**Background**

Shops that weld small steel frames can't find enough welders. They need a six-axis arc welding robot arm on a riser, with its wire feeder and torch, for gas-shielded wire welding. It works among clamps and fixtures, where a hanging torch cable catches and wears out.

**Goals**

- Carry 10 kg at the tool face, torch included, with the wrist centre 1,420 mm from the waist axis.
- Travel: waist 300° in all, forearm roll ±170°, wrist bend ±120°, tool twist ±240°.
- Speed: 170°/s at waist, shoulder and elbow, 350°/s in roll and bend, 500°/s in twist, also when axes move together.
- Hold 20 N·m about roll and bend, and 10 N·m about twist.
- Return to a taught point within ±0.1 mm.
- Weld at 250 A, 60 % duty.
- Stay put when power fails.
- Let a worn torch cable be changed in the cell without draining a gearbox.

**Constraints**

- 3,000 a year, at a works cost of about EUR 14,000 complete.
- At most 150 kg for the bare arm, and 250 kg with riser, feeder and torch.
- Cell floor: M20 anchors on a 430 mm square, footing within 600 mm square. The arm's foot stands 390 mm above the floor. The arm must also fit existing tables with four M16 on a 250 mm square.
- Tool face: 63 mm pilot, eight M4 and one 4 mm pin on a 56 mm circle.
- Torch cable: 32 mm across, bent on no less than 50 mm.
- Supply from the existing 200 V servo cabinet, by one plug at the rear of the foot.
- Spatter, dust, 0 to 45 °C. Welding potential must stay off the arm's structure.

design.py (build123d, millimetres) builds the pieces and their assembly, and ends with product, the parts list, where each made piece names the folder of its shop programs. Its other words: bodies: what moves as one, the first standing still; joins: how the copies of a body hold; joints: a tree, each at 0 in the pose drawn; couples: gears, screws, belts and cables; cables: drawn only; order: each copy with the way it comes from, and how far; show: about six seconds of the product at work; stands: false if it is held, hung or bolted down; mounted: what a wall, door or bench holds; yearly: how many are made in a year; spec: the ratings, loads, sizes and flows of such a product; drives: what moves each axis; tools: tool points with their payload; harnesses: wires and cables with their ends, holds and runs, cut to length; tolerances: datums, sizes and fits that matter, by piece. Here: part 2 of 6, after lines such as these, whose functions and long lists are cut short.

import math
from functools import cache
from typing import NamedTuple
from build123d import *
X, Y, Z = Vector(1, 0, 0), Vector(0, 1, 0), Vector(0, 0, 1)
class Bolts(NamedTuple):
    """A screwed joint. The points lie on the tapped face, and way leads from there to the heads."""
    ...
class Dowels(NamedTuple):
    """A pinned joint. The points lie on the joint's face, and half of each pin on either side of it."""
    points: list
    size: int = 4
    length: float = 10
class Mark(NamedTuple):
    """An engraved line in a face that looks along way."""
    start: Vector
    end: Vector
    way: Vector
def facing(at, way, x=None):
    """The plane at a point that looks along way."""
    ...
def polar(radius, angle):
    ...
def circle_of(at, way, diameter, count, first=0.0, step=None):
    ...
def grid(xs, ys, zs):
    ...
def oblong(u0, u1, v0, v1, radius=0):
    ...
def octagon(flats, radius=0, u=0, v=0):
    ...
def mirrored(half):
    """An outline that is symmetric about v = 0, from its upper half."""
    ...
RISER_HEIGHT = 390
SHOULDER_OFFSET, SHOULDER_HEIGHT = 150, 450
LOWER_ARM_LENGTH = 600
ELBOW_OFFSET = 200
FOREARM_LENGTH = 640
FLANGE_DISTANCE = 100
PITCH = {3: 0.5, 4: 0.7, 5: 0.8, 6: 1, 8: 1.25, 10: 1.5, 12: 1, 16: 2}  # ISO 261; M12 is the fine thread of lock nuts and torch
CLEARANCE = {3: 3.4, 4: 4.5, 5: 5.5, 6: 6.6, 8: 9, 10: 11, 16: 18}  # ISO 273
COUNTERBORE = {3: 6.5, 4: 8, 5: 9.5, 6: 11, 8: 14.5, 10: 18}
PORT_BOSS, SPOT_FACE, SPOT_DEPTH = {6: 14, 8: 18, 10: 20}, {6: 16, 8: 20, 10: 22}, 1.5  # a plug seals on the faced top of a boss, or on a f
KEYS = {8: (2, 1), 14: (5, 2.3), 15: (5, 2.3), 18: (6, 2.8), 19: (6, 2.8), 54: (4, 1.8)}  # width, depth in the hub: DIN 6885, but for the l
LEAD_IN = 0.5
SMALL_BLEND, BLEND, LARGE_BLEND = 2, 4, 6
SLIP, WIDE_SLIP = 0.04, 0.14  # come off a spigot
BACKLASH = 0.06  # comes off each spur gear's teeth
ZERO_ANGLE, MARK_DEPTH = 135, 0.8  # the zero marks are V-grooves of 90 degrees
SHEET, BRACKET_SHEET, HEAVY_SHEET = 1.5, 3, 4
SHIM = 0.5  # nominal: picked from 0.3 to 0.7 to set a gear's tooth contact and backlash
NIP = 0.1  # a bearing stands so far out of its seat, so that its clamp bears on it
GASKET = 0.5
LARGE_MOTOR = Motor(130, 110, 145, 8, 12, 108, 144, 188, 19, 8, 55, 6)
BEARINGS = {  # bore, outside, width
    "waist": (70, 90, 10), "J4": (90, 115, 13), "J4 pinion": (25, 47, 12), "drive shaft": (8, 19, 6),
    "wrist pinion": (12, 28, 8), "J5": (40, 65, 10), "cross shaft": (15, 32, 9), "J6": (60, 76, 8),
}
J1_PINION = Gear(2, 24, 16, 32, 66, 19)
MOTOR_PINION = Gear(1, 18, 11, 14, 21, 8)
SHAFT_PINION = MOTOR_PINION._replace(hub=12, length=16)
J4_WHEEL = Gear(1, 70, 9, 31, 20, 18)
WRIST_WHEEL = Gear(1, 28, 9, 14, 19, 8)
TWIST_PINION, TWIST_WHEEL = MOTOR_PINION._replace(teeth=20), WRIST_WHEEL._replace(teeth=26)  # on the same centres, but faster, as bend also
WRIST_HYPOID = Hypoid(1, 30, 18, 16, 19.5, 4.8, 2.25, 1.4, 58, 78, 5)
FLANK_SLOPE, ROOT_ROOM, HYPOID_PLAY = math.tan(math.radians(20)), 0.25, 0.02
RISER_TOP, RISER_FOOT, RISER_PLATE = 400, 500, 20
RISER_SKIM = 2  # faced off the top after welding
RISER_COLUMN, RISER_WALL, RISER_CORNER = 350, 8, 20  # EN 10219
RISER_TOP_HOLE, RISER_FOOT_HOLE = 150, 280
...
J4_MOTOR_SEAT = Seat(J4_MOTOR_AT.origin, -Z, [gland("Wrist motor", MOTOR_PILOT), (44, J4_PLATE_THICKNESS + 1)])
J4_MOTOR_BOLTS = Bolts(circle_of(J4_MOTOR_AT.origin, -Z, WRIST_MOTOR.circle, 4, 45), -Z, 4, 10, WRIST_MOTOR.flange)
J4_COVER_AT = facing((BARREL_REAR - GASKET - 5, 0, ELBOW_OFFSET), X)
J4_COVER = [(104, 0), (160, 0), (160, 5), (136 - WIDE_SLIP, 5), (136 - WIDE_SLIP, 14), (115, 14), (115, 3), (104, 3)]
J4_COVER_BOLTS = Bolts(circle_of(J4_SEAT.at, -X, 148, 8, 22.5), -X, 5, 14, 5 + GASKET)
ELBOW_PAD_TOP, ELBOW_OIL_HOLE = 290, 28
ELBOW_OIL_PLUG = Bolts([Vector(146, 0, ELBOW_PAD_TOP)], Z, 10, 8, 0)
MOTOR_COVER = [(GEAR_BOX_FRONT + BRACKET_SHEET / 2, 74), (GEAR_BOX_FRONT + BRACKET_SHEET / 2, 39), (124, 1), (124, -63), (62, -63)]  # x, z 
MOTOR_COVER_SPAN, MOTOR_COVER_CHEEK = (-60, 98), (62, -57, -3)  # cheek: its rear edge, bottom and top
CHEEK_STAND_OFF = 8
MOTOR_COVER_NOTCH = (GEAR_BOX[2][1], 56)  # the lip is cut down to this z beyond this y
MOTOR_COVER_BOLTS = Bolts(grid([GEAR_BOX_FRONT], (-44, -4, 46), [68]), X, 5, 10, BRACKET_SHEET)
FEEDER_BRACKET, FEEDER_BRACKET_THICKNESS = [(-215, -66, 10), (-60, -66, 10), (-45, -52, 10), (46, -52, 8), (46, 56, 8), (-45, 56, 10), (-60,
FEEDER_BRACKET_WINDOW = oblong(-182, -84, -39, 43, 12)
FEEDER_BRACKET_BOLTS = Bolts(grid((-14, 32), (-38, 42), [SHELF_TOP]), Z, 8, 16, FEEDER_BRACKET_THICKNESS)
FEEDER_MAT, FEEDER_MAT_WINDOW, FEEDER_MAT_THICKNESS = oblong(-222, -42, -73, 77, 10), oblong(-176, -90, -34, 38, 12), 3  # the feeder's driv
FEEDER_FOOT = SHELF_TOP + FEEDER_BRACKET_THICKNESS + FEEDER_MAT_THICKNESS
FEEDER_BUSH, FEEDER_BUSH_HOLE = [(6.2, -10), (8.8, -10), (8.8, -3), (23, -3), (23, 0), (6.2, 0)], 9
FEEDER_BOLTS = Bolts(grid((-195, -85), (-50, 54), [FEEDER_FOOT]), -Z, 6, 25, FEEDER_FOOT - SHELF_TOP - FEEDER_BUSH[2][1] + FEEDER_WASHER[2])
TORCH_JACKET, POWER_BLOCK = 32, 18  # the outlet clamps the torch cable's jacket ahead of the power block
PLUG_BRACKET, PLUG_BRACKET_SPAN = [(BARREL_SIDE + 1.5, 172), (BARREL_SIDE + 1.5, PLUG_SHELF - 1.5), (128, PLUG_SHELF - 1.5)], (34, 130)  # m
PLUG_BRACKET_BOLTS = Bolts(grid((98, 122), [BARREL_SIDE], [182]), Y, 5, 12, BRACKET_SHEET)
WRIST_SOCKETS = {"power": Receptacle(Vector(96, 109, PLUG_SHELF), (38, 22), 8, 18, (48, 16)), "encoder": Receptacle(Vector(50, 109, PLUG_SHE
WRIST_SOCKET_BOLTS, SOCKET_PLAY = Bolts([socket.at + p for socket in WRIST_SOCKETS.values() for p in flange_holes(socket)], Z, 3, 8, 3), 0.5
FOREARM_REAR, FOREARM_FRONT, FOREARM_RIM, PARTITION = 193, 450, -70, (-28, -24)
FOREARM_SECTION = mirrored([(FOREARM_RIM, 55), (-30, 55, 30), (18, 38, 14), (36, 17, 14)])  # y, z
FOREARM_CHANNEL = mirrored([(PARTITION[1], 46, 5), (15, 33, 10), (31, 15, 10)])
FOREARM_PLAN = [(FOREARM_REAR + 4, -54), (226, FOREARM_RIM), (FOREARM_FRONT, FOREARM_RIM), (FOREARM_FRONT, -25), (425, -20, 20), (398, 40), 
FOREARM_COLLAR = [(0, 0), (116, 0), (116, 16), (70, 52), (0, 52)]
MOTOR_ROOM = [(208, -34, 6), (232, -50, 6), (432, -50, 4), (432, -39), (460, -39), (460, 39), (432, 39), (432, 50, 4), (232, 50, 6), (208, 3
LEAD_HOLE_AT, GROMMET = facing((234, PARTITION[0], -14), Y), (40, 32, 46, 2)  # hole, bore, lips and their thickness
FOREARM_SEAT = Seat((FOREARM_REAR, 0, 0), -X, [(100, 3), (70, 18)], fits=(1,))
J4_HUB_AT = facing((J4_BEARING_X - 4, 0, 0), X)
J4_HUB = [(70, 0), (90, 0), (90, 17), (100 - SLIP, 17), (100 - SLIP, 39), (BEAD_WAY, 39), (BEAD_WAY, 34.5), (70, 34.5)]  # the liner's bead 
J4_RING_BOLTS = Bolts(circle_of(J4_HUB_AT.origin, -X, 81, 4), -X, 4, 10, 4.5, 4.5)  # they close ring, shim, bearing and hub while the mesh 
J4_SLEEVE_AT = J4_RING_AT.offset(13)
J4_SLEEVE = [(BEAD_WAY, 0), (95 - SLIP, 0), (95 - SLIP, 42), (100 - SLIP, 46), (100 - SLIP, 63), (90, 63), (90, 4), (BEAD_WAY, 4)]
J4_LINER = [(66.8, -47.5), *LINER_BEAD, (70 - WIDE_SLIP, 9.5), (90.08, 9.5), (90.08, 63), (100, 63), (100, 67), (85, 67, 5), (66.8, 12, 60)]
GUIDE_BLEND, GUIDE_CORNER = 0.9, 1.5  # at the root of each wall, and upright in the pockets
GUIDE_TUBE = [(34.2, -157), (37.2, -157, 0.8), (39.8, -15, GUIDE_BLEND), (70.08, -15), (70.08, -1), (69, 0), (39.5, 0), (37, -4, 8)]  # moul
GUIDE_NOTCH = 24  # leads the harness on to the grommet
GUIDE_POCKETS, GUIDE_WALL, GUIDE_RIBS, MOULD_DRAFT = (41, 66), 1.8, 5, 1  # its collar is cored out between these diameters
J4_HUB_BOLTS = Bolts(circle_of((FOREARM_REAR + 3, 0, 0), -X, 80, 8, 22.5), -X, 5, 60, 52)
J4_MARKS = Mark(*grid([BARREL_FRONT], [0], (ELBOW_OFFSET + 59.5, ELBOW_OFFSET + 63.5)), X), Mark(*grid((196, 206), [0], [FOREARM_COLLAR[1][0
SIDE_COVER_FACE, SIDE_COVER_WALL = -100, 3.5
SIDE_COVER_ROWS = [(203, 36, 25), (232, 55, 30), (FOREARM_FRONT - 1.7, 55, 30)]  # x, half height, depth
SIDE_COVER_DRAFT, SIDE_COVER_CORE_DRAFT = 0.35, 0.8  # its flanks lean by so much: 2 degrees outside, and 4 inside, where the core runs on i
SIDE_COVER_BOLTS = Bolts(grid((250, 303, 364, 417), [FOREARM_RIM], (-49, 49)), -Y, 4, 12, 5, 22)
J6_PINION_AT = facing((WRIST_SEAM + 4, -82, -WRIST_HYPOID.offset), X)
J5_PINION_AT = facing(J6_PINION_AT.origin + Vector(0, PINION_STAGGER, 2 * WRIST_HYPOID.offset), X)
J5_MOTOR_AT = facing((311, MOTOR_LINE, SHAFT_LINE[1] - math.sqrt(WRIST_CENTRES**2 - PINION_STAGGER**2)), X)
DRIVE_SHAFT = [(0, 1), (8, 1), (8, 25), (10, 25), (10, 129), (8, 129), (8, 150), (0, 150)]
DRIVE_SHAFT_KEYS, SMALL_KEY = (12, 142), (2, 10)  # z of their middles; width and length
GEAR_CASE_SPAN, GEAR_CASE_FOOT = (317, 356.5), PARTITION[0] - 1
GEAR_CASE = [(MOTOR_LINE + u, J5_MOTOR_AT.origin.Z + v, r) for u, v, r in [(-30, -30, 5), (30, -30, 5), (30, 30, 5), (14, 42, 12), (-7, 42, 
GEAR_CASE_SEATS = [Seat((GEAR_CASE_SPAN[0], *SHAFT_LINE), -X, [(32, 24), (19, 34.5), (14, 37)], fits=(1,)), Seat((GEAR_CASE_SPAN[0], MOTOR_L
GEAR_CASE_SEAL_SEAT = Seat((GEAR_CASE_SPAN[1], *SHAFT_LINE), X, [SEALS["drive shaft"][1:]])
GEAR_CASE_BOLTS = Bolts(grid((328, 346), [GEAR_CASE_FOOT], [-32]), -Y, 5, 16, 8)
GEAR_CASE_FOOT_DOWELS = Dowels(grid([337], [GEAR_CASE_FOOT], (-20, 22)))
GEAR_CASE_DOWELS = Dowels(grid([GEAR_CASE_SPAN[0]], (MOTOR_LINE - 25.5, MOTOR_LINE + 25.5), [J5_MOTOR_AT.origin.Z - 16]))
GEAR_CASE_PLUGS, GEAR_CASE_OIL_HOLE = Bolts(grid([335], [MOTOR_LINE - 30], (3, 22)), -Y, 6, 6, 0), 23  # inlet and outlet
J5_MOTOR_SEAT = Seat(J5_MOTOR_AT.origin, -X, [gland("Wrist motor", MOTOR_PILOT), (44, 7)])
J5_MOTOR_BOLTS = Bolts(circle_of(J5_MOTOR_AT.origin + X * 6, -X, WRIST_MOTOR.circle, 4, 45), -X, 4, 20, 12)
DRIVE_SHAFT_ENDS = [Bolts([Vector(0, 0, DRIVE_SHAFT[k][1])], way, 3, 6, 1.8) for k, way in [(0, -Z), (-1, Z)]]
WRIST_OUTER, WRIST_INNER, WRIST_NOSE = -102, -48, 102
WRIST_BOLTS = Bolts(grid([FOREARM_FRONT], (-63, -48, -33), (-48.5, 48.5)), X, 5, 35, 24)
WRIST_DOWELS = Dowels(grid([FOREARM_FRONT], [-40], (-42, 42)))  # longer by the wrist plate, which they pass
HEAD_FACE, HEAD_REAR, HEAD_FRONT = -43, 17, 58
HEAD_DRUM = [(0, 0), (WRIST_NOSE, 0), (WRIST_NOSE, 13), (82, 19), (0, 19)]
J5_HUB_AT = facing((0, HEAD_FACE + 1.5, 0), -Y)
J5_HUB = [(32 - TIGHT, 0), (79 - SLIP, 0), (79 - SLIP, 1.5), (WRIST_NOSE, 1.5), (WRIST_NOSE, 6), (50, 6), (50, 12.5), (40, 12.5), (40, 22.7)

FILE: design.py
HEAD_BOLTS = Bolts(circle_of((0, HEAD_FACE, 0), Y, 91, 6, 80, 40), Y, 4, 16, 12, 8)
HEAD_PLUGS, HEAD_OIL_HOLE = [Bolts([Vector(49, -37, 46 * side)], Vector(0, *polar(1, 130 * side)), 6, 6, 0) for side in (1, -1)], 23  # fill and drain the mitre gears' room
J5_MARKS = Mark(*grid([FOREARM_LENGTH], (-62, -52), [WRIST_NOSE / 2]), Z), Mark(*grid([0], (-42, -32), [HEAD_DRUM[1][0] / 2]), Z)  # on housing and head
J5_RING_AT = J5_HUB_AT.offset(22.5)
J5_ROOTS = J5_RING_AT.origin.Y - J5_PINION_AT.origin.Y - WRIST_HYPOID.diameter / 2 - ROOT_ROOM
J5_RING = [(21.5, -1.8), (24 - SLIP, -1.8), (24 - SLIP, SHIM), (57, SHIM), (57, 3.5), (78, 3.5), (78, J5_ROOTS), (21.5, J5_ROOTS)]
J6_RING_AT = facing((0, -93.5, 0), Y)
J6_ROOTS = J6_PINION_AT.origin.Y - J6_RING_AT.origin.Y - WRIST_HYPOID.diameter / 2 - ROOT_ROOM
J6_RING = [(15, 2.5), (20, 2.5), (20, 3.5), (40, 3.5), (40, 0), (78, 0), (78, J6_ROOTS), (47, J6_ROOTS), (44, 10), (24, 10), (24, 22), (18, 22), (18, 31), (15, 31)]
CROSS_BEARING_AT = facing((0, -91, 0), -Y)  # the outer one: the ring gear runs between the two
CROSS_END = BEARINGS["cross shaft"][2] - CROSS_BEARING_AT.origin.Y
CROSS_KEY_Z, CROSS_KEY, CROSS_SPACER = 81, (5, 18), oblong(15.1, 18, 0, 11.5)
J5_RING_BOLTS = Bolts(circle_of(J5_HUB_AT.offset(J5_HUB[8][1]).origin, -Y, 32, 8), -Y, 4, 14, J5_ROOTS - 0.2)
J5_RING_DOWELS = Dowels(circle_of(J5_HUB_AT.offset(J5_HUB[8][1]).origin, -Y, 32, 2, 22.5))  # they carry the torque
RING_SLOT_PLAY = 1  # the ring's pilot centres it, so its dowel holes are slots, longer by so much along the radius
J6_HOUSING_AT, J6_CAP_AT, SPINDLE_AT = facing((HEAD_FRONT - 3, 0, 0), X), facing((75, 0, 0), X), facing((HEAD_REAR + 1, 0, 0), X)
J6_HOUSING = [(71, 0), (77 - SLIP, 0), (77 - SLIP, 3), (94, 3), (94, 22 - NIP), (76, 22 - NIP), (76, 12), (71, 12)]
J6_CAP = [(71, 0), (76 - SLIP, 0), (76 - SLIP, 2), (94, 2), (94, 15), (90, 17), (75, 17), (75, 10.5), (71, 10.5)]
J6_BOLTS = Bolts(circle_of((HEAD_FRONT, 0, 0), X, 85, 8, 22.5), X, 3, 30, 24, 11)
SPINDLE = [(46, 2), (50, 2), (50, 8.5), (52, 8.5), (52, 16), (54.06, 16), (54.06, 49.3), (60, 49.3), (60, 57), (65, 57), (65, 75), (63 - SLIP, 75), (63 - SLIP, 82), (46, 82)]
FLANGE_SHIM_AT = J6_CAP_AT.offset(-BEARINGS["J6"][2] - SHIM)  # the inner ring stands 0.3 out of its seat, and the nut clamps it through gear and shim
SPINDLE_KEY_Z, SPINDLE_KEY = 36, (4, 16)
SPINDLE_THREAD, SPINDLE_RELIEF = (52, 1), (50.5, 14, 16)  # diameter and pitch; floor and sides
MITRE_HUB_FACE = 33
FLANGE_NUT, FLANGE_NUT_EDGE, FLANGE_NUT_SLOT = oblong(SPINDLE_THREAD[0], 57, 0, 6), 0.2, (5, 1.5)  # two face slots for its key: width and depth
BELL_AT = facing((HEAD_REAR, 0, 0), -X, Z)
BELL = [(38, -63), (44, -63), (44, -2), (52 - WIDE_SLIP, -2), (52 - WIDE_SLIP, 0), (80, 0), (80, 15, 3), (64, 15, 8), (38, 2, 34)]  # stands in the turning flange, and bends the torch cable on 50 mm
BELL_FLAT = 22.5  # clears the head's drum
BELL_BOLTS = Bolts(circle_of(BELL_AT.origin, -X, 70, 3, -45, 45), -X, 3, 12, 6, 10)
TOOL_BOLTS = Bolts(circle_of((FLANGE_DISTANCE, 0, 0), X, 56, 8, 22.5), X, 4, 12, 5)
TOOL_DOWEL = Dowels(circle_of((FLANGE_DISTANCE, 0, 0), X, 56, 1, 90))
J6_MARKS = Mark(*grid([0], [J6_CAP[3][0] / 2], (6, 14)), Y), Mark(*grid([0], [45], (1.5, 7.5)), Y)  # on cap and adapter, each about its own axis

# ---------------------------------------------------------------- Torch
ADAPTER_AT, MOUNT_AT, NOSE_AT = facing((93, 0, 0), X), facing((102, 0, 0), X), facing((242, 0, 0), X)
ADAPTER = [(63, 0), (90, 0), (90, 9), (66 - SLIP, 9), (66 - SLIP, 12), (46, 12), (46, 7), (63, 7)]
MOUNT = [(66, 0), (92, 0), (92, 29), (82, 34), (80, 76), (56, 92), (52, 108), (44, 140), (20, 140), (20, 112), (38, 112), (38, 70), (56, 70), (56, 9), (66, 9)]
MOUNT_BOLTS = Bolts(circle_of(MOUNT_AT.origin, X, 78, 6), X, 5, 30, 22, 70)
MOUNT_FLUTE = 16
MOUNT_DOWEL = Dowels(circle_of(MOUNT_AT.origin, X, 78, 1, 30))
MOUNT_PLUG, MOUNT_PLUG_HOLE = Bolts([Vector(*polar(41, 150), 62)], Vector(polar(1, 150)), 6, 6, 0), 14  # dust is blown out through it
BUSH_FLANGE, NECK_FLANGE, COLLAR_NIP = 6, (24, 4), 0.3  # the collar stands so far off the bush, and bears on the neck's flange alone
BUSH = [(16, -33), (20 - SLIP, -33), (20 - SLIP, 0), (41, 0), (41, BUSH_FLANGE), (16, BUSH_FLANGE)]
BUSH_DOWEL = Dowels(circle_of(NOSE_AT.origin, X, 31, 1, 90))
NECK_PIN = Dowels([Vector(-14, 0, BUSH_FLANGE)], length=7)  # under an ear of the neck's flange
NECK_EAR, NECK_EAR_SLOT = (7, 17.5), (8, 18.5)  # width and reach
COLLAR_SEAT = BUSH_FLANGE + NECK_FLANGE[1]
NECK_COLLAR = [(24.4, BUSH_FLANGE + COLLAR_NIP), (41, BUSH_FLANGE + COLLAR_NIP), (41, 17), (39.5, 18), (16.6, 18), (16.6, COLLAR_SEAT), (24.4, COLLAR_SEAT)]
NECK_BOLTS = Bolts(circle_of(NOSE_AT.origin, X, 31, 2, 60) + circle_of(NOSE_AT.origin, X, 31, 2, 120), X, 3, 20, 14, 5)
COLLAR_SLOT = 17  # it goes over the neck from the side
GAS_BORE, WIRE_LINER = 8, (1.6, 4)  # the gas flows round the liner
NECK_PLUG = oblong(GAS_BORE, 16 - SLIP, -95, -23)  # the live link from cable to neck, all inside the mount
NECK_PLUG_THREADS = [Bolts([Z * NECK_PLUG[k][1]], way, 12, 10, 0) for k, way in [(0, -Z), (2, Z)]]
NECK_PLUG_FLATS = (13, -51, -39)  # across, from and to: a spanner holds the plug here while either joint is tightened
MOUNT_SLIDE = 60  # the mount slides back so far over the rotary connector, which bares these flats in front of its nose
NECK_SHOULDER = (15.5, 4)  # on the conductor; the plug is tightened against it, metal on metal
SWIVEL_STUD = [(GAS_BORE, -114), (18, -114), (18, -108), (14, -108), (14, -95), (12, -95), (12, -85), (GAS_BORE, -85)]
SWIVEL_BARREL = [(GAS_BORE, -128), (26, -128), (26, -102), (14, -102), (14, -108), (18, -108), (18, -114), (GAS_BORE, -114)]
SWIVEL_BOOT = [(TORCH_JACKET, -155), (36, -155), (36, -124), (30, -118), (30, -102), (26, -102), (26, -128), (TORCH_JACKET, -128)]  # grips the cable's jacket
NECK_AT = NOSE_AT.offset(12)
NECK_ROOTS = {"tube": -26, "insulation": -31, "conductor": -45, "liner": -140}  # x at which each layer of the neck starts
NECK_D, NECK_INSULATION, NECK_CONDUCTOR = 16, 13.5, 12  # the outer tube carries no current
NECK_START, NECK_RADIUS, NECK_ANGLE, NECK_END = 32, 50, 42, 56
NECK_WAY = Vector(polar(1, NECK_ANGLE)[0], 0, -polar(1, NECK_ANGLE)[1])
NECK_TIP = Vector(NECK_START - NECK_RADIUS * NECK_WAY.Z, 0, NECK_RADIUS * (NECK_WAY.X - 1)) + NECK_WAY * NECK_END
NOZZLE_AT = facing(NECK_AT.origin + NECK_TIP, NECK_WAY, Y)
NOZZLE = [(NECK_D, -22), (19, -22), (19, 18), (21, 20), (21, 36), (16, 46), (13, 46), (16, 34), (16, 3), (14, 3), (14, 0), (NECK_D, 0)]
NOZZLE_THREAD, TIP_SEAT = 12, 15  # length of its M16 x 1; where the liner ends, just behind the contact tip's cone

# ---------------------------------------------------------------- Harness clips: body, bore, and the plane of the screw, with x toward the bundle
CLIPS = {
    "base": ("base", 25, facing((59, -61, 90), -X, -Y)),
    "waist": ("turret", 25, facing((20.5, -14, 364), Y, -X)),
    "turret": ("turret", 30, facing(TURRET_CLIP_BOSS, Z, (*polar(1, 195), 0))),
    "arm foot": ("lower arm", 30, facing((-2, ARM_CHANNEL_FLOOR, 172), -Y, -X)),
    "arm head": ("lower arm", 30, facing((-2, ARM_CHANNEL_FLOOR, 500), -Y, -X)),
    "elbow": ("elbow", 30, Plane(Pos(148, -80, 94) * Rot(0, 0, 147) * Rot(-38, 0, 0))),
    "gear box": ("elbow", 16, facing((84, 70, 80), Y, -X)),
    "roll": ("elbow", 14, facing((J4_COVER_AT.origin.X, 44.5, ELBOW_OFFSET + 44.5), -X, Z)),
    "forearm": ("forearm", 14, facing((272, GEAR_CASE_FOOT, -42), -Y, Z)),
}
CLIP_BAND, CLIP_WIDTH, CLIP_REACH = 2, 15, 8  # band with its liner; from the bundle's edge to the screw
CLIP_BOLTS = {name: Bolts([at.origin], at.z_dir, 5, 10, CLIP_BAND) for name, (_, _, at) in CLIPS.items()}
CLIP_BOLTS["waist"] = Bolts([CLIPS["waist"][2].offset(-BRACKET_SHEET).origin], Y, 5, 12, BRACKET_SHEET + CLIP_BAND)  # with a nut behind its bracket


# ================================================================ Features
def outline(corners):
    """The face inside corners, each rounded to its radius."""
    points, spans = [Vector(c[0], c[1]) for c in corners], []
    for k, (corner, p) in enumerate(zip(corners, points)):
        radius = corner[2] if len(corner) > 2 else 0
        back, on = (points[k - 1] - p).normalized(), (points[(k + 1) % len(points)] - p).normalized()
        half = math.acos(max(-1, back.dot(on))) / 2
        run = radius / math.tan(half)
        spans.append((p + back * run, p + (back + on).normalized() * (radius / math.sin(half) - radius), p + on * run) if radius else (p,))
    edges = []
    for span, following in zip(spans, spans[1:] + spans[:1]):
        if len(span) == 3:
            edges.append(Edge.make_three_point_arc(*span))
        if (following[0] - span[-1]).length > 1e-5:
            edges.append(Edge.make_line(span[-1], following[0]))
    return Face(Wire(edges))


def across(axis, at):
    """The sketch plane square to an axis: (y, z) across x, (x, z) across y, (x, y) across z."""
    return {"x": Plane.YZ.offset(at), "y": Plane.XZ.offset(-at), "z": Plane.XY.offset(at)}[axis]


def prism(axis, start, end, corners, edge=0):
    """An outline extruded along an axis, with the edges of both ends rounded."""
    way = {"x": X, "y": Y, "z": Z}[axis]
    solid = Solid.extrude(across(axis, start) * outline(corners), way * (end - start))
    ends = solid.faces().filter_by(Axis((0, 0, 0), way))
    return solid.fillet(edge, ends.edges()) if edge else solid


def pad(axis, start, end, corners, edge=0):
    add(prism(axis, start, end, corners, edge))


def pocket(axis, start, end, corners, edge=0):
    add(prism(axis, start, end, corners, edge), mode=Mode.SUBTRACT)


def trim(axis, start, end, corners, edge=0):
    add(prism(axis, start, end, corners, edge), mode=Mode.INTERSECT)


def blend(casting, radius, *near):
    """A cast fillet along the edges that pass nearest to the points, or else along the seam of the last feature."""
    fillet([casting.edges().sort_by_distance(p)[0] for p in near] or casting.edges(Select.NEW), radius)


def broken(profile, size=LEAD_IN):
    """A turned profile as (radius, z), with those square outer corners chamfered that aren't rounded."""
    points, result = [Vector(d / 2, z) for d, z, *_ in profile], []
    for k, p in enumerate(points):
        back, on = points[k - 1] - p, points[(k + 1) % len(points)] - p
        cut = min(size, back.length / 2.5, on.length / 2.5)
        if size and p.X and not any(profile[k][2:]) and on.normalized().cross(back.normalized()).Z > 0.95:
            result += [tuple(p + side.normalized() * cut)[:2] for side in (back, on)]
        else:
            result.append((p.X, p.Y, *profile[k][2:]))
    return result


def revolved(profile, plane=Plane.XY, edge=0):
    corners = broken(profile, edge) if edge else [(d / 2, *rest) for d, *rest in profile]
    return plane * Solid.revolve(Plane.XZ * outline(corners), 360, Axis.Z)


def turn(profile, plane=Plane.XY, edge=LEAD_IN, mode=Mode.ADD):
    add(revolved(profile, plane, edge), mode=mode)


def groove(floor, start, end):
    turn(oblong(floor, floor + 6, start, end), edge=0, mode=Mode.SUBTRACT)


def bosses(points, way, diameter, length, mode=Mode.ADD):
    add([Solid.make_cylinder(diameter / 2, length, facing(p, way)) for p in points], mode=mode)


def sink(points, way, profile):
    """Holes of one profile (diameter, height over the point)."""
    tool = revolved([(0, profile[0][1]), *[p for p in profile if p[0]], (0, profile[-1][1])])
    add([facing(p, way) * tool for p in points], mode=Mode.SUBTRACT)


def tap_depths(bolts):
    """Depth of the thread, and of the core hole under it."""
    thread = bolts.length - bolts.grip + 2.5 * PITCH[bolts.size]
    return thread, thread + 2 * PITCH[bolts.size]


def tapped_through(bolts, further=2.5):
    """The same joint in a wall that the screws nearly pass."""
    return bolts._replace(length=bolts.length + further)


def tap_drill(size):
    return round(size - PITCH[size] + 0.01, 1)


def tapped(*joints):
    for bolts in joints:
        (thread, deep), core = tap_depths(bolts), tap_drill(bolts.size)
        sink(bolts.points, bolts.way, [(bolts.size, 0), (bolts.size, -thread), (core, -thread), (core, -deep), (0, -deep - 0.18 * core)])


def ported(plugs, depth):
    """Tapped holes for screw plugs, drilled on into a gear room."""
    core = tap_drill(plugs.size)
    tapped(plugs)
    sink(plugs.points, plugs.way, [(core, 0), (core, -depth), (0, -depth - 0.18 * core)])


def port_bosses(plugs, length):
    bosses(plugs.points, -plugs.way, PORT_BOSS[plugs.size], length)


def spot_faced(*ports):
    for plugs in ports:
        bosses(plugs.points, plugs.way, SPOT_FACE[plugs.size], 2 * SPOT_DEPTH, Mode.SUBTRACT)


def drilled(*joints):
    """Clearance holes from the tapped face up to the heads, with their counterbores."""
    for bolts in joints:
        hole, top = CLEARANCE[bolts.size], bolts.grip
        sink(bolts.points, bolts.way, [(hole, 0), (hole, top)] + [(COUNTERBORE[bolts.size], z) for z in (top, top + bolts.sink) if bolts.sink])


def bored(*seats):
    for seat in seats:
        walls, top = [], 0
        for k, (d, depth) in enumerate(seat.steps):
            mouth = [(d + 2 * LEAD_IN, -top), (d, -top - LEAD_IN)] if k in (0, *seat.fits) else [(d, -top)]
            walls, top = [*walls, *mouth, (d, -depth)], depth
        sink([seat.at], seat.way, walls)


def reamed(pins, way, depth=None):
    """Dowel holes in a face that looks along way."""
    size, depth = pins.size, depth or pins.length / 2
    sink(pins.points, way, [(size, 0), (size, -depth), (size - 0.2, -depth), (size - 0.2, -depth - 1), (0, -depth - 1 - 0.18 * (size - 0.2))])


def engraved(mark):
    line = mark.end - mark.start
    slot = outline(oblong(-MARK_DEPTH, line.length + MARK_DEPTH, -MARK_DEPTH, MARK_DEPTH, MARK_DEPTH))
    add(facing(mark.start, -mark.way, line) * Solid.extrude_taper(slot, Z * (MARK_DEPTH - 0.02), 45), mode=Mode.SUBTRACT)


def seen_from(plane, joint):
    """A screwed or pinned joint in the coordinates of a piece that stands on that plane."""
    joint = joint._replace(points=[plane.to_local_coords(p) for p in joint.points])
    return joint._replace(way=plane.to_local_coords(plane.origin + joint.way)) if isinstance(joint, Bolts) else joint


def strip(middle, thickness):
    """The section of a sheet that is folded along a line, with an inner radius of one thickness."""
    points, sides = [Vector(p) for p in middle], ([], [])
    ways = [(b - a).normalized() for a, b in zip(points, points[1:])]
    for p, before, after in zip(points, ways[:1] + ways, ways + ways[-1:]):
        left, bend = Z.cross(before + after) / (1 + before.dot(after)), before.cross(after).Z
        for side, sign in zip(sides, (-1, 1)):
            q = p + left * (sign * thickness / 2)
            side.append((q.X, q.Y, 0 if abs(bend) < 1e-6 else thickness if bend * sign > 0 else 2 * thickness))
    return sides[0] + sides[1][::-1]


def flank(module, teeth, backlash=BACKLASH):
    """One flank of a 20 degree involute tooth from root to tip: (radius, angle from the tooth's middle)."""
    pitch = module * teeth / 2
    base, root, tip = pitch * math.cos(math.radians(20)), pitch - 1.25 * module, pitch + module
    involute = lambda r: math.tan(math.acos(min(1, base / r))) - math.acos(min(1, base / r))
    start = max(base, root)
    radii = [root] * (root < base) + [start + (tip - start) * k / 2 for k in range(3)]
    return [(r, math.degrees((math.pi * module / 2 - backlash) / (2 * pitch) + involute(pitch) - involute(r))) for r in radii]


def gear_outline(gear):
    """The face of a spur gear with a tooth on +x."""
    side, step, edges = flank(gear.module, gear.teeth), 360 / gear.teeth, []
    for k in range(gear.teeth):
        up, down = [polar(r, k * step - a) for r, a in side], [polar(r, k * step + a) for r, a in side[::-1]]
        edges += [Edge.make_line(*up[:2])] * (len(side) > 3) + [Edge.make_three_point_arc(*up[-3:]), Edge.make_line(up[-1], down[0]), Edge.make_three_point_arc(*down[:3])]
        edges += [Edge.make_line(*down[-2:])] * (len(side) > 3) + [Edge.make_line(down[-1], polar(side[0][0], (k + 1) * step - side[0][1]))]
    return Face(Wire(edges))


def keyway(bore, start, end):
    width, depth = KEYS[bore]
    pocket("z", start, end, oblong(0, bore / 2 + depth, -width / 2, width / 2))


def fitted_key(shaft, start, end):
    """The key that comes in a bought shaft."""
    width, depth = KEYS[shaft]
    pad("x", shaft / 2 - 1, shaft / 2 + depth - 0.2, oblong(-width / 2, width / 2, start, end, width / 2))


def key_seat(shaft, middle, key):
    """Floor and outline of the seat for a square key."""
    (width, length), depth = key, KEYS[shaft][1]
    return shaft / 2 + depth - 0.2 - width, oblong(-width / 2, width / 2, middle - length / 2, middle + length / 2, width / 2)


def round_end(centre, radius, before, after):
    """The corners that close an outline round a circle, counter-clockwise between the tangents from two points."""
    c = Vector(centre)
    bearing = lambda p: math.degrees(math.atan2(p[1] - c.Y, p[0] - c.X))
    spread = lambda p: math.degrees(math.acos(radius / (Vector(p[:2]) - c).length))
    first = bearing(before) + spread(before)
    sweep = (bearing(after) - spread(after) - first) % 360
    reach = radius / math.cos(math.radians(sweep / 4))
    return [(*tuple(c + Vector(polar(reach, first + sweep * k / 4)))[:2], radius) for k in (1, 3)]


# ================================================================ Riser and base
def make_riser_foot():
    with BuildPart() as foot:
        with BuildSketch():
            RectangleRounded(RISER_FOOT, RISER_FOOT, 25)
            Circle(RISER_FOOT_HOLE / 2, mode=Mode.SUBTRACT)
            with Locations(RISER_ANCHORS):
                Circle(RISER_ANCHOR_HOLE / 2, mode=Mode.SUBTRACT)
        extrude(amount=RISER_PLATE)
    return foot.part


def make_riser_column():
    with BuildPart() as column:
        with BuildSketch():
            RectangleRounded(RISER_COLUMN, RISER_COLUMN, RISER_CORNER)
            offset(amount=-RISER_WALL, mode=Mode.SUBTRACT)
        extrude(amount=RISER_HEIGHT - 2 * RISER_PLATE + RISER_SKIM)
    return column.part


def make_riser_top():
    with BuildPart() as top:
        with BuildSketch():
            RectangleRounded(RISER_TOP, RISER_TOP, 15)
            Circle(RISER_TOP_HOLE / 2, mode=Mode.SUBTRACT)
        extrude(amount=RISER_SKIM - RISER_PLATE)
        tapped(BASE_BOLTS)
        reamed(BASE_DOWELS, Z)
    return top.part


def base_section(z, rear, front, half, rear_radius, front_radius, wall=0):
    return across("z", z) * outline(mirrored([(front - wall, half - wall, front_radius - wall), (rear + wall, half - wall, rear_radius - wall)]))


@cache
def cast_base():
    with BuildPart() as room:
        loft([base_section(z, *section[1:], BASE_WALL) for z, section in zip((-1, BASE_CEILING), BASE_SECTIONS)], ruled=True)
        fillet(room.edges().group_by(Axis.Z)[-1], 8)
    with BuildPart() as base:
        loft([base_section(*section) for section in BASE_SECTIONS], ruled=True)
        fillet(base.edges().group_by(Axis.Z)[-1], 5)
        pad("z", 0, BASE_FOOT_HEIGHT - 1, oblong(-BASE_FOOT / 2, BASE_FOOT / 2, -BASE_FOOT / 2, BASE_FOOT / 2, 16))
        blend(base, BLEND)
        bosses(BASE_BOLTS.points, Z, 31, BASE_FOOT_HEIGHT)
        bosses([BASE_SEAT.at], -Z, 204, 10)
        pad("x", PANEL_FACE, -100, PANEL)
        blend(base, SMALL_BLEND)
        bosses(EARTH_BOLT.points, X, 18, 20)
        add(prism("y", -30, 30, J1_STOP_BOSS) & prism("z", 0, BASE_TOP, J1_STOP_BOSS_PLAN))
        port_bosses(J1_OUTLET_PLUG, 8)
        add(room.part, mode=Mode.SUBTRACT)
        bosses(PANEL_BOLTS.points + EARTH_BOLT.points, X, 14, 19)
        pocket("x", PANEL_FACE, -100, PANEL_WINDOW)
    return base.part


def make_base():
    with BuildPart() as base:
        add(cast_base())
        bored(BASE_SEAT, J1_BUFFER_SEAT)
        drilled(BASE_BOLTS, J1_CARRIER_BOLTS)
        tapped(tapped_through(WAIST_TUBE_BOLTS), J1_BUFFER_BOLT, PANEL_BOLTS, EARTH_BOLT, BASE_BRACKET_BOLTS)
        reamed(BASE_DOWELS, -Z)
        sink([J1_DRAIN_AT], Z, [(J1_DRAIN, 0), (J1_DRAIN, -J1_DRAIN_DEPTH), (0, -J1_DRAIN_DEPTH - 0.18 * J1_DRAIN)])
        ported(J1_OUTLET_PLUG, J1_OUTLET_HOLE)
        engraved(J1_MARK)
    return base.part


def make_connector_panel():
    with BuildPart() as panel:
        pad("x", PANEL_FACE - HEAVY_SHEET, PANEL_FACE, PANEL)
        with BuildSketch(SOCKET_AT):
            RectangleRounded(*SOCKET_CUT_OUT, 2)
        with BuildSketch(BATTERY_AT):
            RectangleRounded(BATTERY_BOX[0] + 1, BATTERY_BOX[1] + 1, 3)
        extrude(amount=-HEAVY_SHEET, mode=Mode.SUBTRACT)
        drilled(PANEL_BOLTS)
        tapped(SOCKET_BOLTS, BATTERY_BOLTS)
    return panel.part


def make_battery_board():
    with BuildPart() as board:
        with BuildSketch():
            Rectangle(*BOARD)
            with Locations(BOARD_HOLES):
                Circle(1.6, mode=Mode.SUBTRACT)
        extrude(amount=BOARD_THICKNESS)
    return board.part


def make_waist_tube():
    with BuildPart() as tube:
        turn(WAIST_TUBE, edge=WAIST_TUBE_EDGE)
        groove(*WAIST_TUBE_GROOVE)
        drilled(seen_from(WAIST_TUBE_AT, WAIST_TUBE_BOLTS))
    return tube.part

# ================================================================ Turret
@cache
def cast_turret():
    motor, half = J1_MOTOR_AT.origin.Y, LARGE_MOTOR.side / 2 + 1
    with BuildPart() as shoulder:
        pad("y", SHOULDER_WALL, 100, TURRET_WALL)
        chamfer(shoulder.faces().sort_by(Axis.Y)[0].edges().filter_by(lambda e: e.center().Z > TURRET_FACE), 8)
        trim("x", 0, 300, TURRET_HOOD)
    with BuildPart() as turret:
        turn(TURRET_DRUM, edge=0)
        add(shoulder.part)
        blend(turret, LARGE_BLEND)
        pocket("y", J2_MOTOR_FACE - 2, 110, TURRET_HOOD_ROOM, BLEND)
        pocket("z", 500, 550, [(60, 12), (98, 12, 10), (128, 50), (60, 50)])  # lets drill and driver down to a J1 case screw
        pad("y", 0, J2_MOTOR_FACE, oblong(SHOULDER_OFFSET - 62, SHOULDER_OFFSET + 62, SHOULDER_HEIGHT - 62, SHOULDER_HEIGHT + 62, 11))
        loft([across("z", z) * outline(oblong(-w, w, motor - near, motor + far, r)) for z, w, near, far, r in
              [(TURRET_FACE + 3, 52, 36, 40, 30), (350, half - 2, 40, half - 2, 12)]], ruled=True)  # pedestal of the J1 motor
        pad("z", 348, J1_MOTOR_FACE, oblong(-half, half, motor - 61, motor + half, 12))
        bosses([p - Z * 20 for p in J1_MOTOR_BOLTS.points if p.Y < motor], -Z, 16, 22)
        pad("x", DOG_FACE, -105, oblong(-58, 58, 286, 314, 4))
        bosses([J2_BUFFER_SEAT.at + Y * 30], Y, 36, 11)
        bosses(EYE_BOLTS.points[1:], -Z, 28, 14)
        bosses([TURRET_CLIP_BOSS], -Z, 24, 16)
        pad("z", TURRET_TOP - 5, WAIST_PAD_TOP, WAIST_PAD)
        port_bosses(J1_GREASE_PLUGS, 12)
        port_bosses(J2_OUTLET_PLUG, 10)
        turn(J1_PINION_ROOM, J1_MOTOR_AT, 0, Mode.SUBTRACT)
    return turret.part


def make_turret():
    with BuildPart() as turret:
        add(cast_turret())
        bored(WAIST_SEAT, WAIST_SEAL_SEAT, J1_MOTOR_SEAT, J2_CARRIER_SEAT, J2_MOTOR_SEAT, J2_BUFFER_SEAT)
        drilled(J1_CASE_BOLTS, J2_CARRIER_BOLTS)
        tapped(J1_MOTOR_BOLTS, J2_MOTOR_BOLTS, J2_BUFFER_BOLT, DOG_BOLTS, EYE_BOLTS, WAIST_BRACKET_BOLTS, CLIP_BOLTS["turret"])
        ported(J1_GREASE_PLUGS, J1_GREASE_HOLE)
        ported(J2_OUTLET_PLUG, J2_OUTLET_HOLE)
        reamed(DOG_DOWELS, -X)
        engraved(J2_MARK)
    return turret.part


def make_stop_dog():
    with BuildPart() as dog:
        pad("x", DOG_FACE - DOG_THICKNESS, DOG_FACE, DOG)
        drilled(DOG_BOLTS)
        reamed(DOG_DOWELS, X, DOG_THICKNESS + 1)
    return dog.part


def make_base_bracket():
    with BuildPart() as bracket:
        pad("y", *BASE_BRACKET_SPAN, strip(BASE_BRACKET, HEAVY_SHEET))
        drilled(BASE_BRACKET_BOLTS)
        tapped(CLIP_BOLTS["base"])
    return bracket.part


def make_waist_bracket():
    with BuildPart() as bracket:
        pad("x", *WAIST_BRACKET_SPAN, strip(WAIST_BRACKET, BRACKET_SHEET))
        drilled(WAIST_BRACKET_BOLTS, CLIP_BOLTS["waist"])
    return bracket.part


def make_connector_guard():
    (start, end, low), top = GUARD_CORNER, GUARD_SPAN[1]
    with BuildPart() as guard:
        pad("z", *GUARD_SPAN, strip(GUARD, HEAVY_SHEET))
        pocket("y", 0, 200, [(start, top), (-200, top), (-200, low), (end, low)])
        drilled(GUARD_BOLTS)
    return guard.part


@cache
def spur_gear(gear):
    with BuildPart() as wheel:
        extrude(gear_outline(gear), gear.width, Z)
        turn([(0, 1), (gear.hub, 1), (gear.hub, gear.length), (0, gear.length)], edge=0.3)
        sink([(0, 0, 0)], Z, [(gear.bore + 0.6, 0), (gear.bore, 0.3), (gear.bore, gear.length - 0.3), (gear.bore + 0.6, gear.length)])
        keyway(gear.bore, 0, gear.length)
    return wheel.part


def make_j1_pinion():
    return spur_gear(J1_PINION)


def make_motor_pinion():
    return spur_gear(MOTOR_PINION)


def make_shaft_pinion():
    return spur_gear(SHAFT_PINION)


def make_j4_wheel():
    return spur_gear(J4_WHEEL)


def make_wrist_wheel():
    return spur_gear(WRIST_WHEEL)


def make_twist_pinion():
    return spur_gear(TWIST_PINION)


def make_twist_wheel():
    return spur_gear(TWIST_WHEEL)


# ================================================================ Lower arm
def arm_body(wall=0):
    """The bowed beam between its two bosses; with a wall, the room inside it."""
    front, rear = [(x - wall, z, r) for x, z, r in ARM_FRONT], [(x + wall, z, r) for x, z, r in ARM_REAR]
    side = front + round_end((0, LOWER_ARM_LENGTH), ARM_J3_BOSS - wall, front[-1], rear[0]) + rear + round_end((0, 0), ARM_J2_BOSS - wall, rear[-1], front[0])
    with BuildPart() as body:
        pad("y", -200, -50, side)
        trim("x", -100, 100, [(y + (wall if y < -120 else -wall), *rest) for y, *rest in ARM_ELEVATION])
        rims = body.edges().filter_by(Axis.Y, reverse=True).filter_by(Axis.X, reverse=True)
        fillet(rims.filter_by(lambda e: e.center().Y < -120), ARM_OUTER_EDGE - wall)
        rims = body.edges().filter_by(Axis.Y, reverse=True).filter_by(Axis.X, reverse=True)
        fillet(rims.filter_by(lambda e: e.center().Y > -112), ARM_INNER_EDGE)
    return body.part


@cache
def arm_room():
    with BuildPart() as room:
        add(arm_body(ARM_WALL))
        trim("x", -100, 100, oblong(-200, -50, *ARM_ROOM))
        pocket("z", 0, 700, oblong(ARM_CHANNEL[0] - 25, ARM_CHANNEL[1] + ARM_WALL, -200, ARM_CHANNEL_FLOOR + ARM_WALL, 12))
        bosses([p + Y * 20 for p in ARM_CORE_HOLES], -Y, ARM_CORE_HOLE, 32)
    return room.part


@cache
def cast_lower_arm():
    with BuildPart() as arm:
        add(arm_body())
        bosses([ARM_J2_SEAT.at], -Y, 2 * ARM_J2_BOSS - 3, 12)
        bosses([ARM_J3_SEAT.at], -Y, 2 * ARM_J3_BOSS - 2, 12)
        pocket("z", 20, 660, oblong(*ARM_CHANNEL, -200, ARM_CHANNEL_FLOOR, 5))
        add(arm_room(), mode=Mode.SUBTRACT)
        bosses(ARM_COVER_BOLTS.points, Y, 14, ARM_CHANNEL_FLOOR - ARM_COVER_FACE + 2)
        bosses([CLIPS[name][2].origin for name in ("arm foot", "arm head")], Y, 16, 16)
        bosses([J3_BUFFER_SEAT.at], -Y, J3_STOP_BOSS, ARM_J3_FACE - ARM_CHANNEL_FLOOR - 2)
        pad("x", ARM_PAD_FACE - 6, ARM_PAD_FACE, ARM_PAD, 1)
        port_bosses(J2_GREASE_PLUGS, 4)
        port_bosses(J3_GREASE_PLUG, 8)
        for angle in J2_LUG_ANGLES:  # they meet the J2 buffer
            add(prism("y", -84, J2_LUG_FACE, oblong(J2_STOP_RADIUS - 22, J2_STOP_RADIUS + 3, -J2_LUG / 2, J2_LUG / 2, 4), 2).rotate(Axis.Y, -angle))
        turn([(0, -1), (128, -1), (128, 48, 2), (112, 60, 2), (0, 60)], facing(ARM_J2_SEAT.at, -Y), 0, Mode.SUBTRACT)  # grease rooms
        turn([(0, -1), (106, -1), (104, 20, 4), (60, 32, 4), (0, 32)], facing(ARM_J3_SEAT.at, -Y), 0, Mode.SUBTRACT)
    return arm.part


def make_lower_arm():
    with BuildPart() as arm:
        add(cast_lower_arm())
        bored(ARM_J2_SEAT, ARM_J3_SEAT, J3_BUFFER_SEAT)
        tapped(J2_CASE_BOLTS, J3_CASE_BOLTS, J3_BUFFER_BOLT, ARM_COVER_BOLTS, tapped_through(J2_GREASE_PLUGS, 4), CLIP_BOLTS["arm foot"], CLIP_BOLTS["arm head"])
        ported(J3_GREASE_PLUG, J3_GREASE_HOLE)
    return arm.part


def make_harness_cover():
    with BuildPart() as cover:
        pad("z", *ARM_COVER_SPAN, strip(ARM_COVER, SHEET))
        with BuildSketch(*[facing(p, -Y) for p in ARM_COVER_SLOTS]):
            SlotOverall(*ARM_COVER_SLOT)
        extrude(amount=SHEET, mode=Mode.SUBTRACT)
        drilled(ARM_COVER_HOLES)
    return cover.part


# ================================================================ Elbow
@cache
def cast_elbow_housing():
    lug = [(*polar(r, a), 3) for r, a in [(72, J3_LUG_ANGLES[0]), (94, J3_LUG_ANGLES[0]), (100, sum(J3_LUG_ANGLES) / 2), (86, J3_LUG_ANGLES[1]), (72, J3_LUG_ANGLES[1]), (76, sum(J3_LUG_ANGLES) / 2)]]
    clip = CLIPS["elbow"][2]
    with BuildPart() as housing:
        loft([across("x", x) * outline(octagon(flats, 12, v=ELBOW_OFFSET)) for x, flats in BARREL], ruled=True)
        pad("z", 270, ELBOW_PAD_TOP, oblong(BARREL_REAR + 3, 166, -30, 30, 10), 3)
        blend(housing, SMALL_BLEND)
        pad("z", GEAR_BOX_TOP - 5, 150, ELBOW_NECK)
        with BuildPart() as box:
            pad("z", GEAR_BOX_FACE, GEAR_BOX_TOP, GEAR_BOX)
            fillet(box.edges().group_by(Axis.Z)[-1], 7)
        pad("z", GEAR_BOX_FACE + 2, SHELF_TOP, ELBOW_SHELF)
        bosses([J3_CARRIER_SEAT.at], Y, ELBOW_BOSS, J3_MOTOR_FACE - 2 - ELBOW_WALL)
        pad("y", ELBOW_WALL + 1, J3_MOTOR_FACE - 3, oblong(-48, 48, 0, 70))
        pad("y", ELBOW_WALL + 1, -45, ELBOW_WEB)
        pad("y", -49, -43, ELBOW_APRON)
        pad("y", -40, J3_MOTOR_FACE, oblong(-45, 45, -45, 45, 10))
        pad("y", -92, -50, lug)  # meets the J3 buffer at both ends
        pad("z", 70, 88, oblong(143, 170, -84, -48, 6), 3)
        bosses([clip.origin], -clip.z_dir, 19, 18)
        bosses(CLIP_BOLTS["gear box"].points, -Y, 17, 8)
        bosses(CABLE_COVER_BOLTS.points, Y, 12, 6)
        port_bosses(J3_OUTLET_PLUG, 8)
        pocket("x", *ELBOW_CABLE_WAY, ELBOW_CABLE_WAY_CORNER)
        blend(housing, LARGE_BLEND, (166, 0, GEAR_BOX_TOP))  # neck on the gear box
        blend(housing, BLEND, (94, 0, 116))  # neck under the barrel
        blend(housing, LARGE_BLEND, (100, -49, -14), (57, -43, -34), (85, -43, GEAR_BOX_FACE))  # apron at the web, the boss and the gear box
    return housing.part


def make_elbow_housing():
    with BuildPart() as housing:
        add(cast_elbow_housing())
        bored(J3_CARRIER_SEAT, J3_MOTOR_SEAT, J4_SEAT, J4_SEAL_SEAT, J4_PINION_SEAT, J4_MOTOR_PINION_SEAT)
        drilled(J3_CARRIER_BOLTS, J4_CLAMP_BOLTS)
        tapped(J3_MOTOR_BOLTS, J4_COVER_BOLTS, J4_RETAINER_BOLTS, J4_PLATE_BOLTS, MOTOR_COVER_BOLTS, CABLE_COVER_BOLTS)
        tapped(tapped_through(FEEDER_BRACKET_BOLTS), PLUG_BRACKET_BOLTS, CLIP_BOLTS["elbow"], CLIP_BOLTS["gear box"])
        ported(ELBOW_OIL_PLUG, ELBOW_OIL_HOLE)
        ported(J3_OUTLET_PLUG, J3_OUTLET_HOLE)
        reamed(J4_PLATE_DOWELS, -Z)
        engraved(J3_MARK)
        engraved(J4_MARKS[0])
    return housing.part


def make_cable_cover():
    with BuildPart() as cover:
        pad("y", CABLE_COVER_FACE - SHEET, CABLE_COVER_FACE, CABLE_COVER)
        drilled(CABLE_COVER_BOLTS)
    return cover.part


def socket_body(socket, play=0):
    return outline(centred(socket.body, 4 + play, play)) if len(socket.body) > 1 else Face(Wire.make_circle(socket.body[0] / 2 + play))


def make_plug_bracket():
    with BuildPart() as bracket:
        pad("x", *PLUG_BRACKET_SPAN, strip(PLUG_BRACKET, BRACKET_SHEET))
        for socket in WRIST_SOCKETS.values():
            extrude(Pos(socket.at) * socket_body(socket, SOCKET_PLAY), BRACKET_SHEET, -Z, mode=Mode.SUBTRACT)
        drilled(PLUG_BRACKET_BOLTS)
        tapped(WRIST_SOCKET_BOLTS)
    return bracket.part


def flat_ring(bore, outside, thickness, holes, bolts):
    with BuildPart() as ring:
        with BuildSketch():
            Circle(outside / 2)
            Circle(bore / 2, mode=Mode.SUBTRACT)
        extrude(amount=thickness)
        holes(bolts)
    return ring.part


def turned_piece(profile, clear=(), tap=(), at=Plane.XY):
    with BuildPart() as piece:
        turn(profile)
        drilled(*[seen_from(at, bolts) for bolts in clear])
        tapped(*[seen_from(at, bolts) for bolts in tap])
    return piece.part


def make_j4_clamp_ring():
    return flat_ring(*J4_CLAMP, tapped, seen_from(J4_CLAMP_AT, J4_CLAMP_BOLTS))


def make_j4_retainer():
    return flat_ring(*J4_RETAINER, drilled, seen_from(J4_RETAINER_AT, J4_RETAINER_BOLTS))


def make_j4_spacer():
    return turned_piece(J4_SPACER)


def make_j4_inner_spacer():
    return turned_piece(J4_INNER_SPACER)


def make_j4_hub():
    return turned_piece(J4_HUB, clear=[J4_HUB_BOLTS], tap=[J4_RING_BOLTS], at=J4_HUB_AT)


def make_j4_sleeve():
    return turned_piece(J4_SLEEVE, clear=[J4_HUB_BOLTS], at=J4_SLEEVE_AT)


def make_j4_liner():
    return turned_piece(J4_LINER)


def make_guide_tube(profile=GUIDE_TUBE):
    (inside, outside), collar = GUIDE_POCKETS, -profile[2][1]
    with BuildPart() as tube:
        turn(profile, edge=0)
        with BuildSketch() as notch:
            Rectangle(GUIDE_NOTCH, outside, align=(Align.CENTER, Align.MIN))
            Circle(inside / 2, mode=Mode.SUBTRACT)
            fillet(notch.vertices(), 1)
        extrude(amount=-collar, taper=MOULD_DRAFT, mode=Mode.SUBTRACT)
        with BuildSketch() as pockets:
            Circle(outside / 2)
            Circle(inside / 2, mode=Mode.SUBTRACT)
            Rectangle(GUIDE_NOTCH + 2 * GUIDE_WALL, outside, align=(Align.CENTER, Align.MIN), mode=Mode.SUBTRACT)
            with PolarLocations(outside / 2, GUIDE_RIBS, 180, 180, endpoint=True):
                Rectangle(outside, GUIDE_WALL, mode=Mode.SUBTRACT)
            fillet(pockets.vertices(), GUIDE_CORNER)
        extrude(amount=GUIDE_WALL - collar, taper=MOULD_DRAFT, mode=Mode.SUBTRACT)
        floors = tube.faces().filter_by(Plane.XY).filter_by_position(Axis.Z, GUIDE_WALL - collar - 0.1, GUIDE_WALL - collar + 0.1)
        fillet(floors.edges(), GUIDE_BLEND)
    return tube.part


def make_j4_rear_cover():
    return turned_piece(J4_COVER, clear=[J4_COVER_BOLTS], tap=[CLIP_BOLTS["roll"]], at=J4_COVER_AT)


def make_j4_motor_plate():
    with BuildPart() as plate:
        pad("z", J4_PLATE_TOP - J4_PLATE_THICKNESS, J4_PLATE_TOP, J4_PLATE)
        bored(J4_MOTOR_SEAT)
        drilled(J4_PLATE_BOLTS)
        tapped(tapped_through(J4_MOTOR_BOLTS), J4_DRAIN_PLUG)
        reamed(J4_PLATE_DOWELS, Z, J4_PLATE_BOLTS.grip)
    return plate.part


def make_j4_motor_cover():
    (rear, low, high), front, left = MOTOR_COVER_CHEEK, MOTOR_COVER[2][0], MOTOR_COVER_SPAN[1]
    with BuildPart() as cover:
        pad("y", *MOTOR_COVER_SPAN, strip(MOTOR_COVER, BRACKET_SHEET))
        pad("z", low, high, strip([(front, left), (front, left + CHEEK_STAND_OFF), (rear, left + CHEEK_STAND_OFF)], BRACKET_SHEET))
        pocket("x", 160, 180, oblong(MOTOR_COVER_NOTCH[0], left + 10, MOTOR_COVER_NOTCH[1], 90, 3))
        drilled(MOTOR_COVER_BOLTS)
    return cover.part


def make_feeder_bracket():
    with BuildPart() as bracket:
        pad("z", SHELF_TOP, SHELF_TOP + FEEDER_BRACKET_THICKNESS, FEEDER_BRACKET)
        pocket("z", SHELF_TOP, FEEDER_FOOT, FEEDER_BRACKET_WINDOW)
        bosses(FEEDER_BOLTS.points, -Z, FEEDER_BUSH_HOLE, FEEDER_BOLTS.grip, Mode.SUBTRACT)
        drilled(FEEDER_BRACKET_BOLTS)
    return bracket.part


def make_feeder_insulator():
    with BuildPart() as plate:
        pad("z", FEEDER_FOOT - FEEDER_MAT_THICKNESS, FEEDER_FOOT, FEEDER_MAT)
        pocket("z", SHELF_TOP, FEEDER_FOOT, FEEDER_MAT_WINDOW)
        bosses(FEEDER_BOLTS.points, -Z, FEEDER_BUSH_HOLE, FEEDER_BOLTS.grip, Mode.SUBTRACT)
    return plate.part


# ================================================================ Forearm
@cache
def cast_forearm():
    with BuildPart() as forearm:
        pad("x", FOREARM_REAR + 4, FOREARM_FRONT, FOREARM_SECTION)
        trim("z", -60, 60, FOREARM_PLAN)
        trim("y", -80, 50, mirrored([(FOREARM_REAR, 34), (232, 56, 20), (460, 56)]))
        turn(FOREARM_COLLAR, facing(FOREARM_SEAT.at, X), 1.5)
        blend(forearm, SMALL_BLEND)
        pad("y", FOREARM_RIM, -40, mirrored([(203, 36, 8), (231, 54.5, 8), (250, 54.5)]))  # rear end of the rim
        pocket("x", 209, 460, FOREARM_CHANNEL)
        pocket("y", -90, PARTITION[0], MOTOR_ROOM)
        bosses([FOREARM_SEAT.at], X, 94, 17.5)  # floor under the hub screws
        bosses([LEAD_HOLE_AT.origin], Y, GROMMET[0], 8, Mode.SUBTRACT)  # the motor leads come through here
        bosses(SIDE_COVER_BOLTS.points, Y, 11, 15)
        pad("y", GEAR_CASE_FOOT, -25, oblong(*GEAR_CASE_SPAN, -40, 30, 6))
        bosses(GEAR_CASE_BOLTS.points + CLIP_BOLTS["forearm"].points, Y, 12, 14)
        bosses(GEAR_CASE_FOOT_DOWELS.points, Y, 11, 9)
    return forearm.part


def make_forearm():
    with BuildPart() as forearm:
        add(cast_forearm())
        bored(FOREARM_SEAT)
        tapped(J4_HUB_BOLTS, SIDE_COVER_BOLTS, WRIST_BOLTS, GEAR_CASE_BOLTS, CLIP_BOLTS["forearm"])
        reamed(WRIST_DOWELS, X)
        reamed(GEAR_CASE_FOOT_DOWELS, -Y)
        engraved(J4_MARKS[1])
    return forearm.part


def side_cover_section(half, depth, wall):
    top, draft = FOREARM_RIM - depth + wall, SIDE_COVER_CORE_DRAFT if wall else SIDE_COVER_DRAFT
    return [(top, half - 20 - 0.4 * wall, 10 - wall), (top + 20 - 0.6 * wall, half - wall - draft, 6 - wall)]


def side_cover_body(wall=0):
    """The drafted trough; with a wall, the room inside it, which is open at the rim and toward the wrist."""
    (rear, *_), (front, *_), rim = SIDE_COVER_ROWS[0], SIDE_COVER_ROWS[-1], FOREARM_RIM - GASKET + wall
    with BuildPart() as body:
        loft([across("x", x + wall / 3) * outline(mirrored(side_cover_section(half, depth, wall) + [(rim, half - wall)])) for x, half, depth in SIDE_COVER_ROWS], ruled=True)
        trim("z", -60, 60, [(rear + wall, FOREARM_RIM + 5), (rear + wall + 1.2, SIDE_COVER_FACE - 2), (front + wall - 0.6, SIDE_COVER_FACE - 2), (front + wall, FOREARM_RIM + 5)])
    return body.part


@cache
def side_cover_room():
    with BuildPart() as room:
        add(side_cover_body(SIDE_COVER_WALL))
        sink(SIDE_COVER_BOLTS.points, -Y, [(13.6, -5), (16, 30)])
    return room.part

@cache
def cast_side_cover():
    with BuildPart() as cover:
        add(side_cover_body())
        add(side_cover_room(), mode=Mode.SUBTRACT)
    return cover.part


def make_side_cover():
    with BuildPart() as cover:
        add(cast_side_cover())
        drilled(SIDE_COVER_BOLTS)
    return cover.part


@cache
def cast_gear_case():
    with BuildPart() as case:
        pad("x", *GEAR_CASE_SPAN, GEAR_CASE)
        pad("y", GEAR_CASE_FOOT - GEAR_CASE_BOLTS.grip, GEAR_CASE_FOOT, [(GEAR_CASE_SPAN[0], -40, 6), (GEAR_CASE_SPAN[1], -40, 6), (GEAR_CASE_SPAN[1], 28), (GEAR_CASE_SPAN[0], 28)])
    return case.part


def make_gear_case():
    with BuildPart() as case:
        add(cast_gear_case())
        bored(*GEAR_CASE_SEATS, GEAR_CASE_SEAL_SEAT)
        drilled(GEAR_CASE_BOLTS)
        tapped(J5_MOTOR_BOLTS)
        ported(GEAR_CASE_PLUGS, GEAR_CASE_OIL_HOLE)
        reamed(GEAR_CASE_DOWELS, -X)
        reamed(GEAR_CASE_FOOT_DOWELS, Y)
    return case.part


def make_j5_motor_plate():
    with BuildPart() as plate:
        pad("x", J5_MOTOR_AT.origin.X, GEAR_CASE_SPAN[0], GEAR_CASE)
        bored(J5_MOTOR_SEAT)
        drilled(J5_MOTOR_BOLTS)
        reamed(GEAR_CASE_DOWELS, X, 7)
    return plate.part


def make_drive_shaft():
    with BuildPart() as shaft:
        turn(DRIVE_SHAFT, edge=0.3)
        for middle in DRIVE_SHAFT_KEYS:
            floor, seat = key_seat(8, middle, SMALL_KEY)
            pocket("x", floor, 6, seat)
        tapped(*DRIVE_SHAFT_ENDS)
    return shaft.part
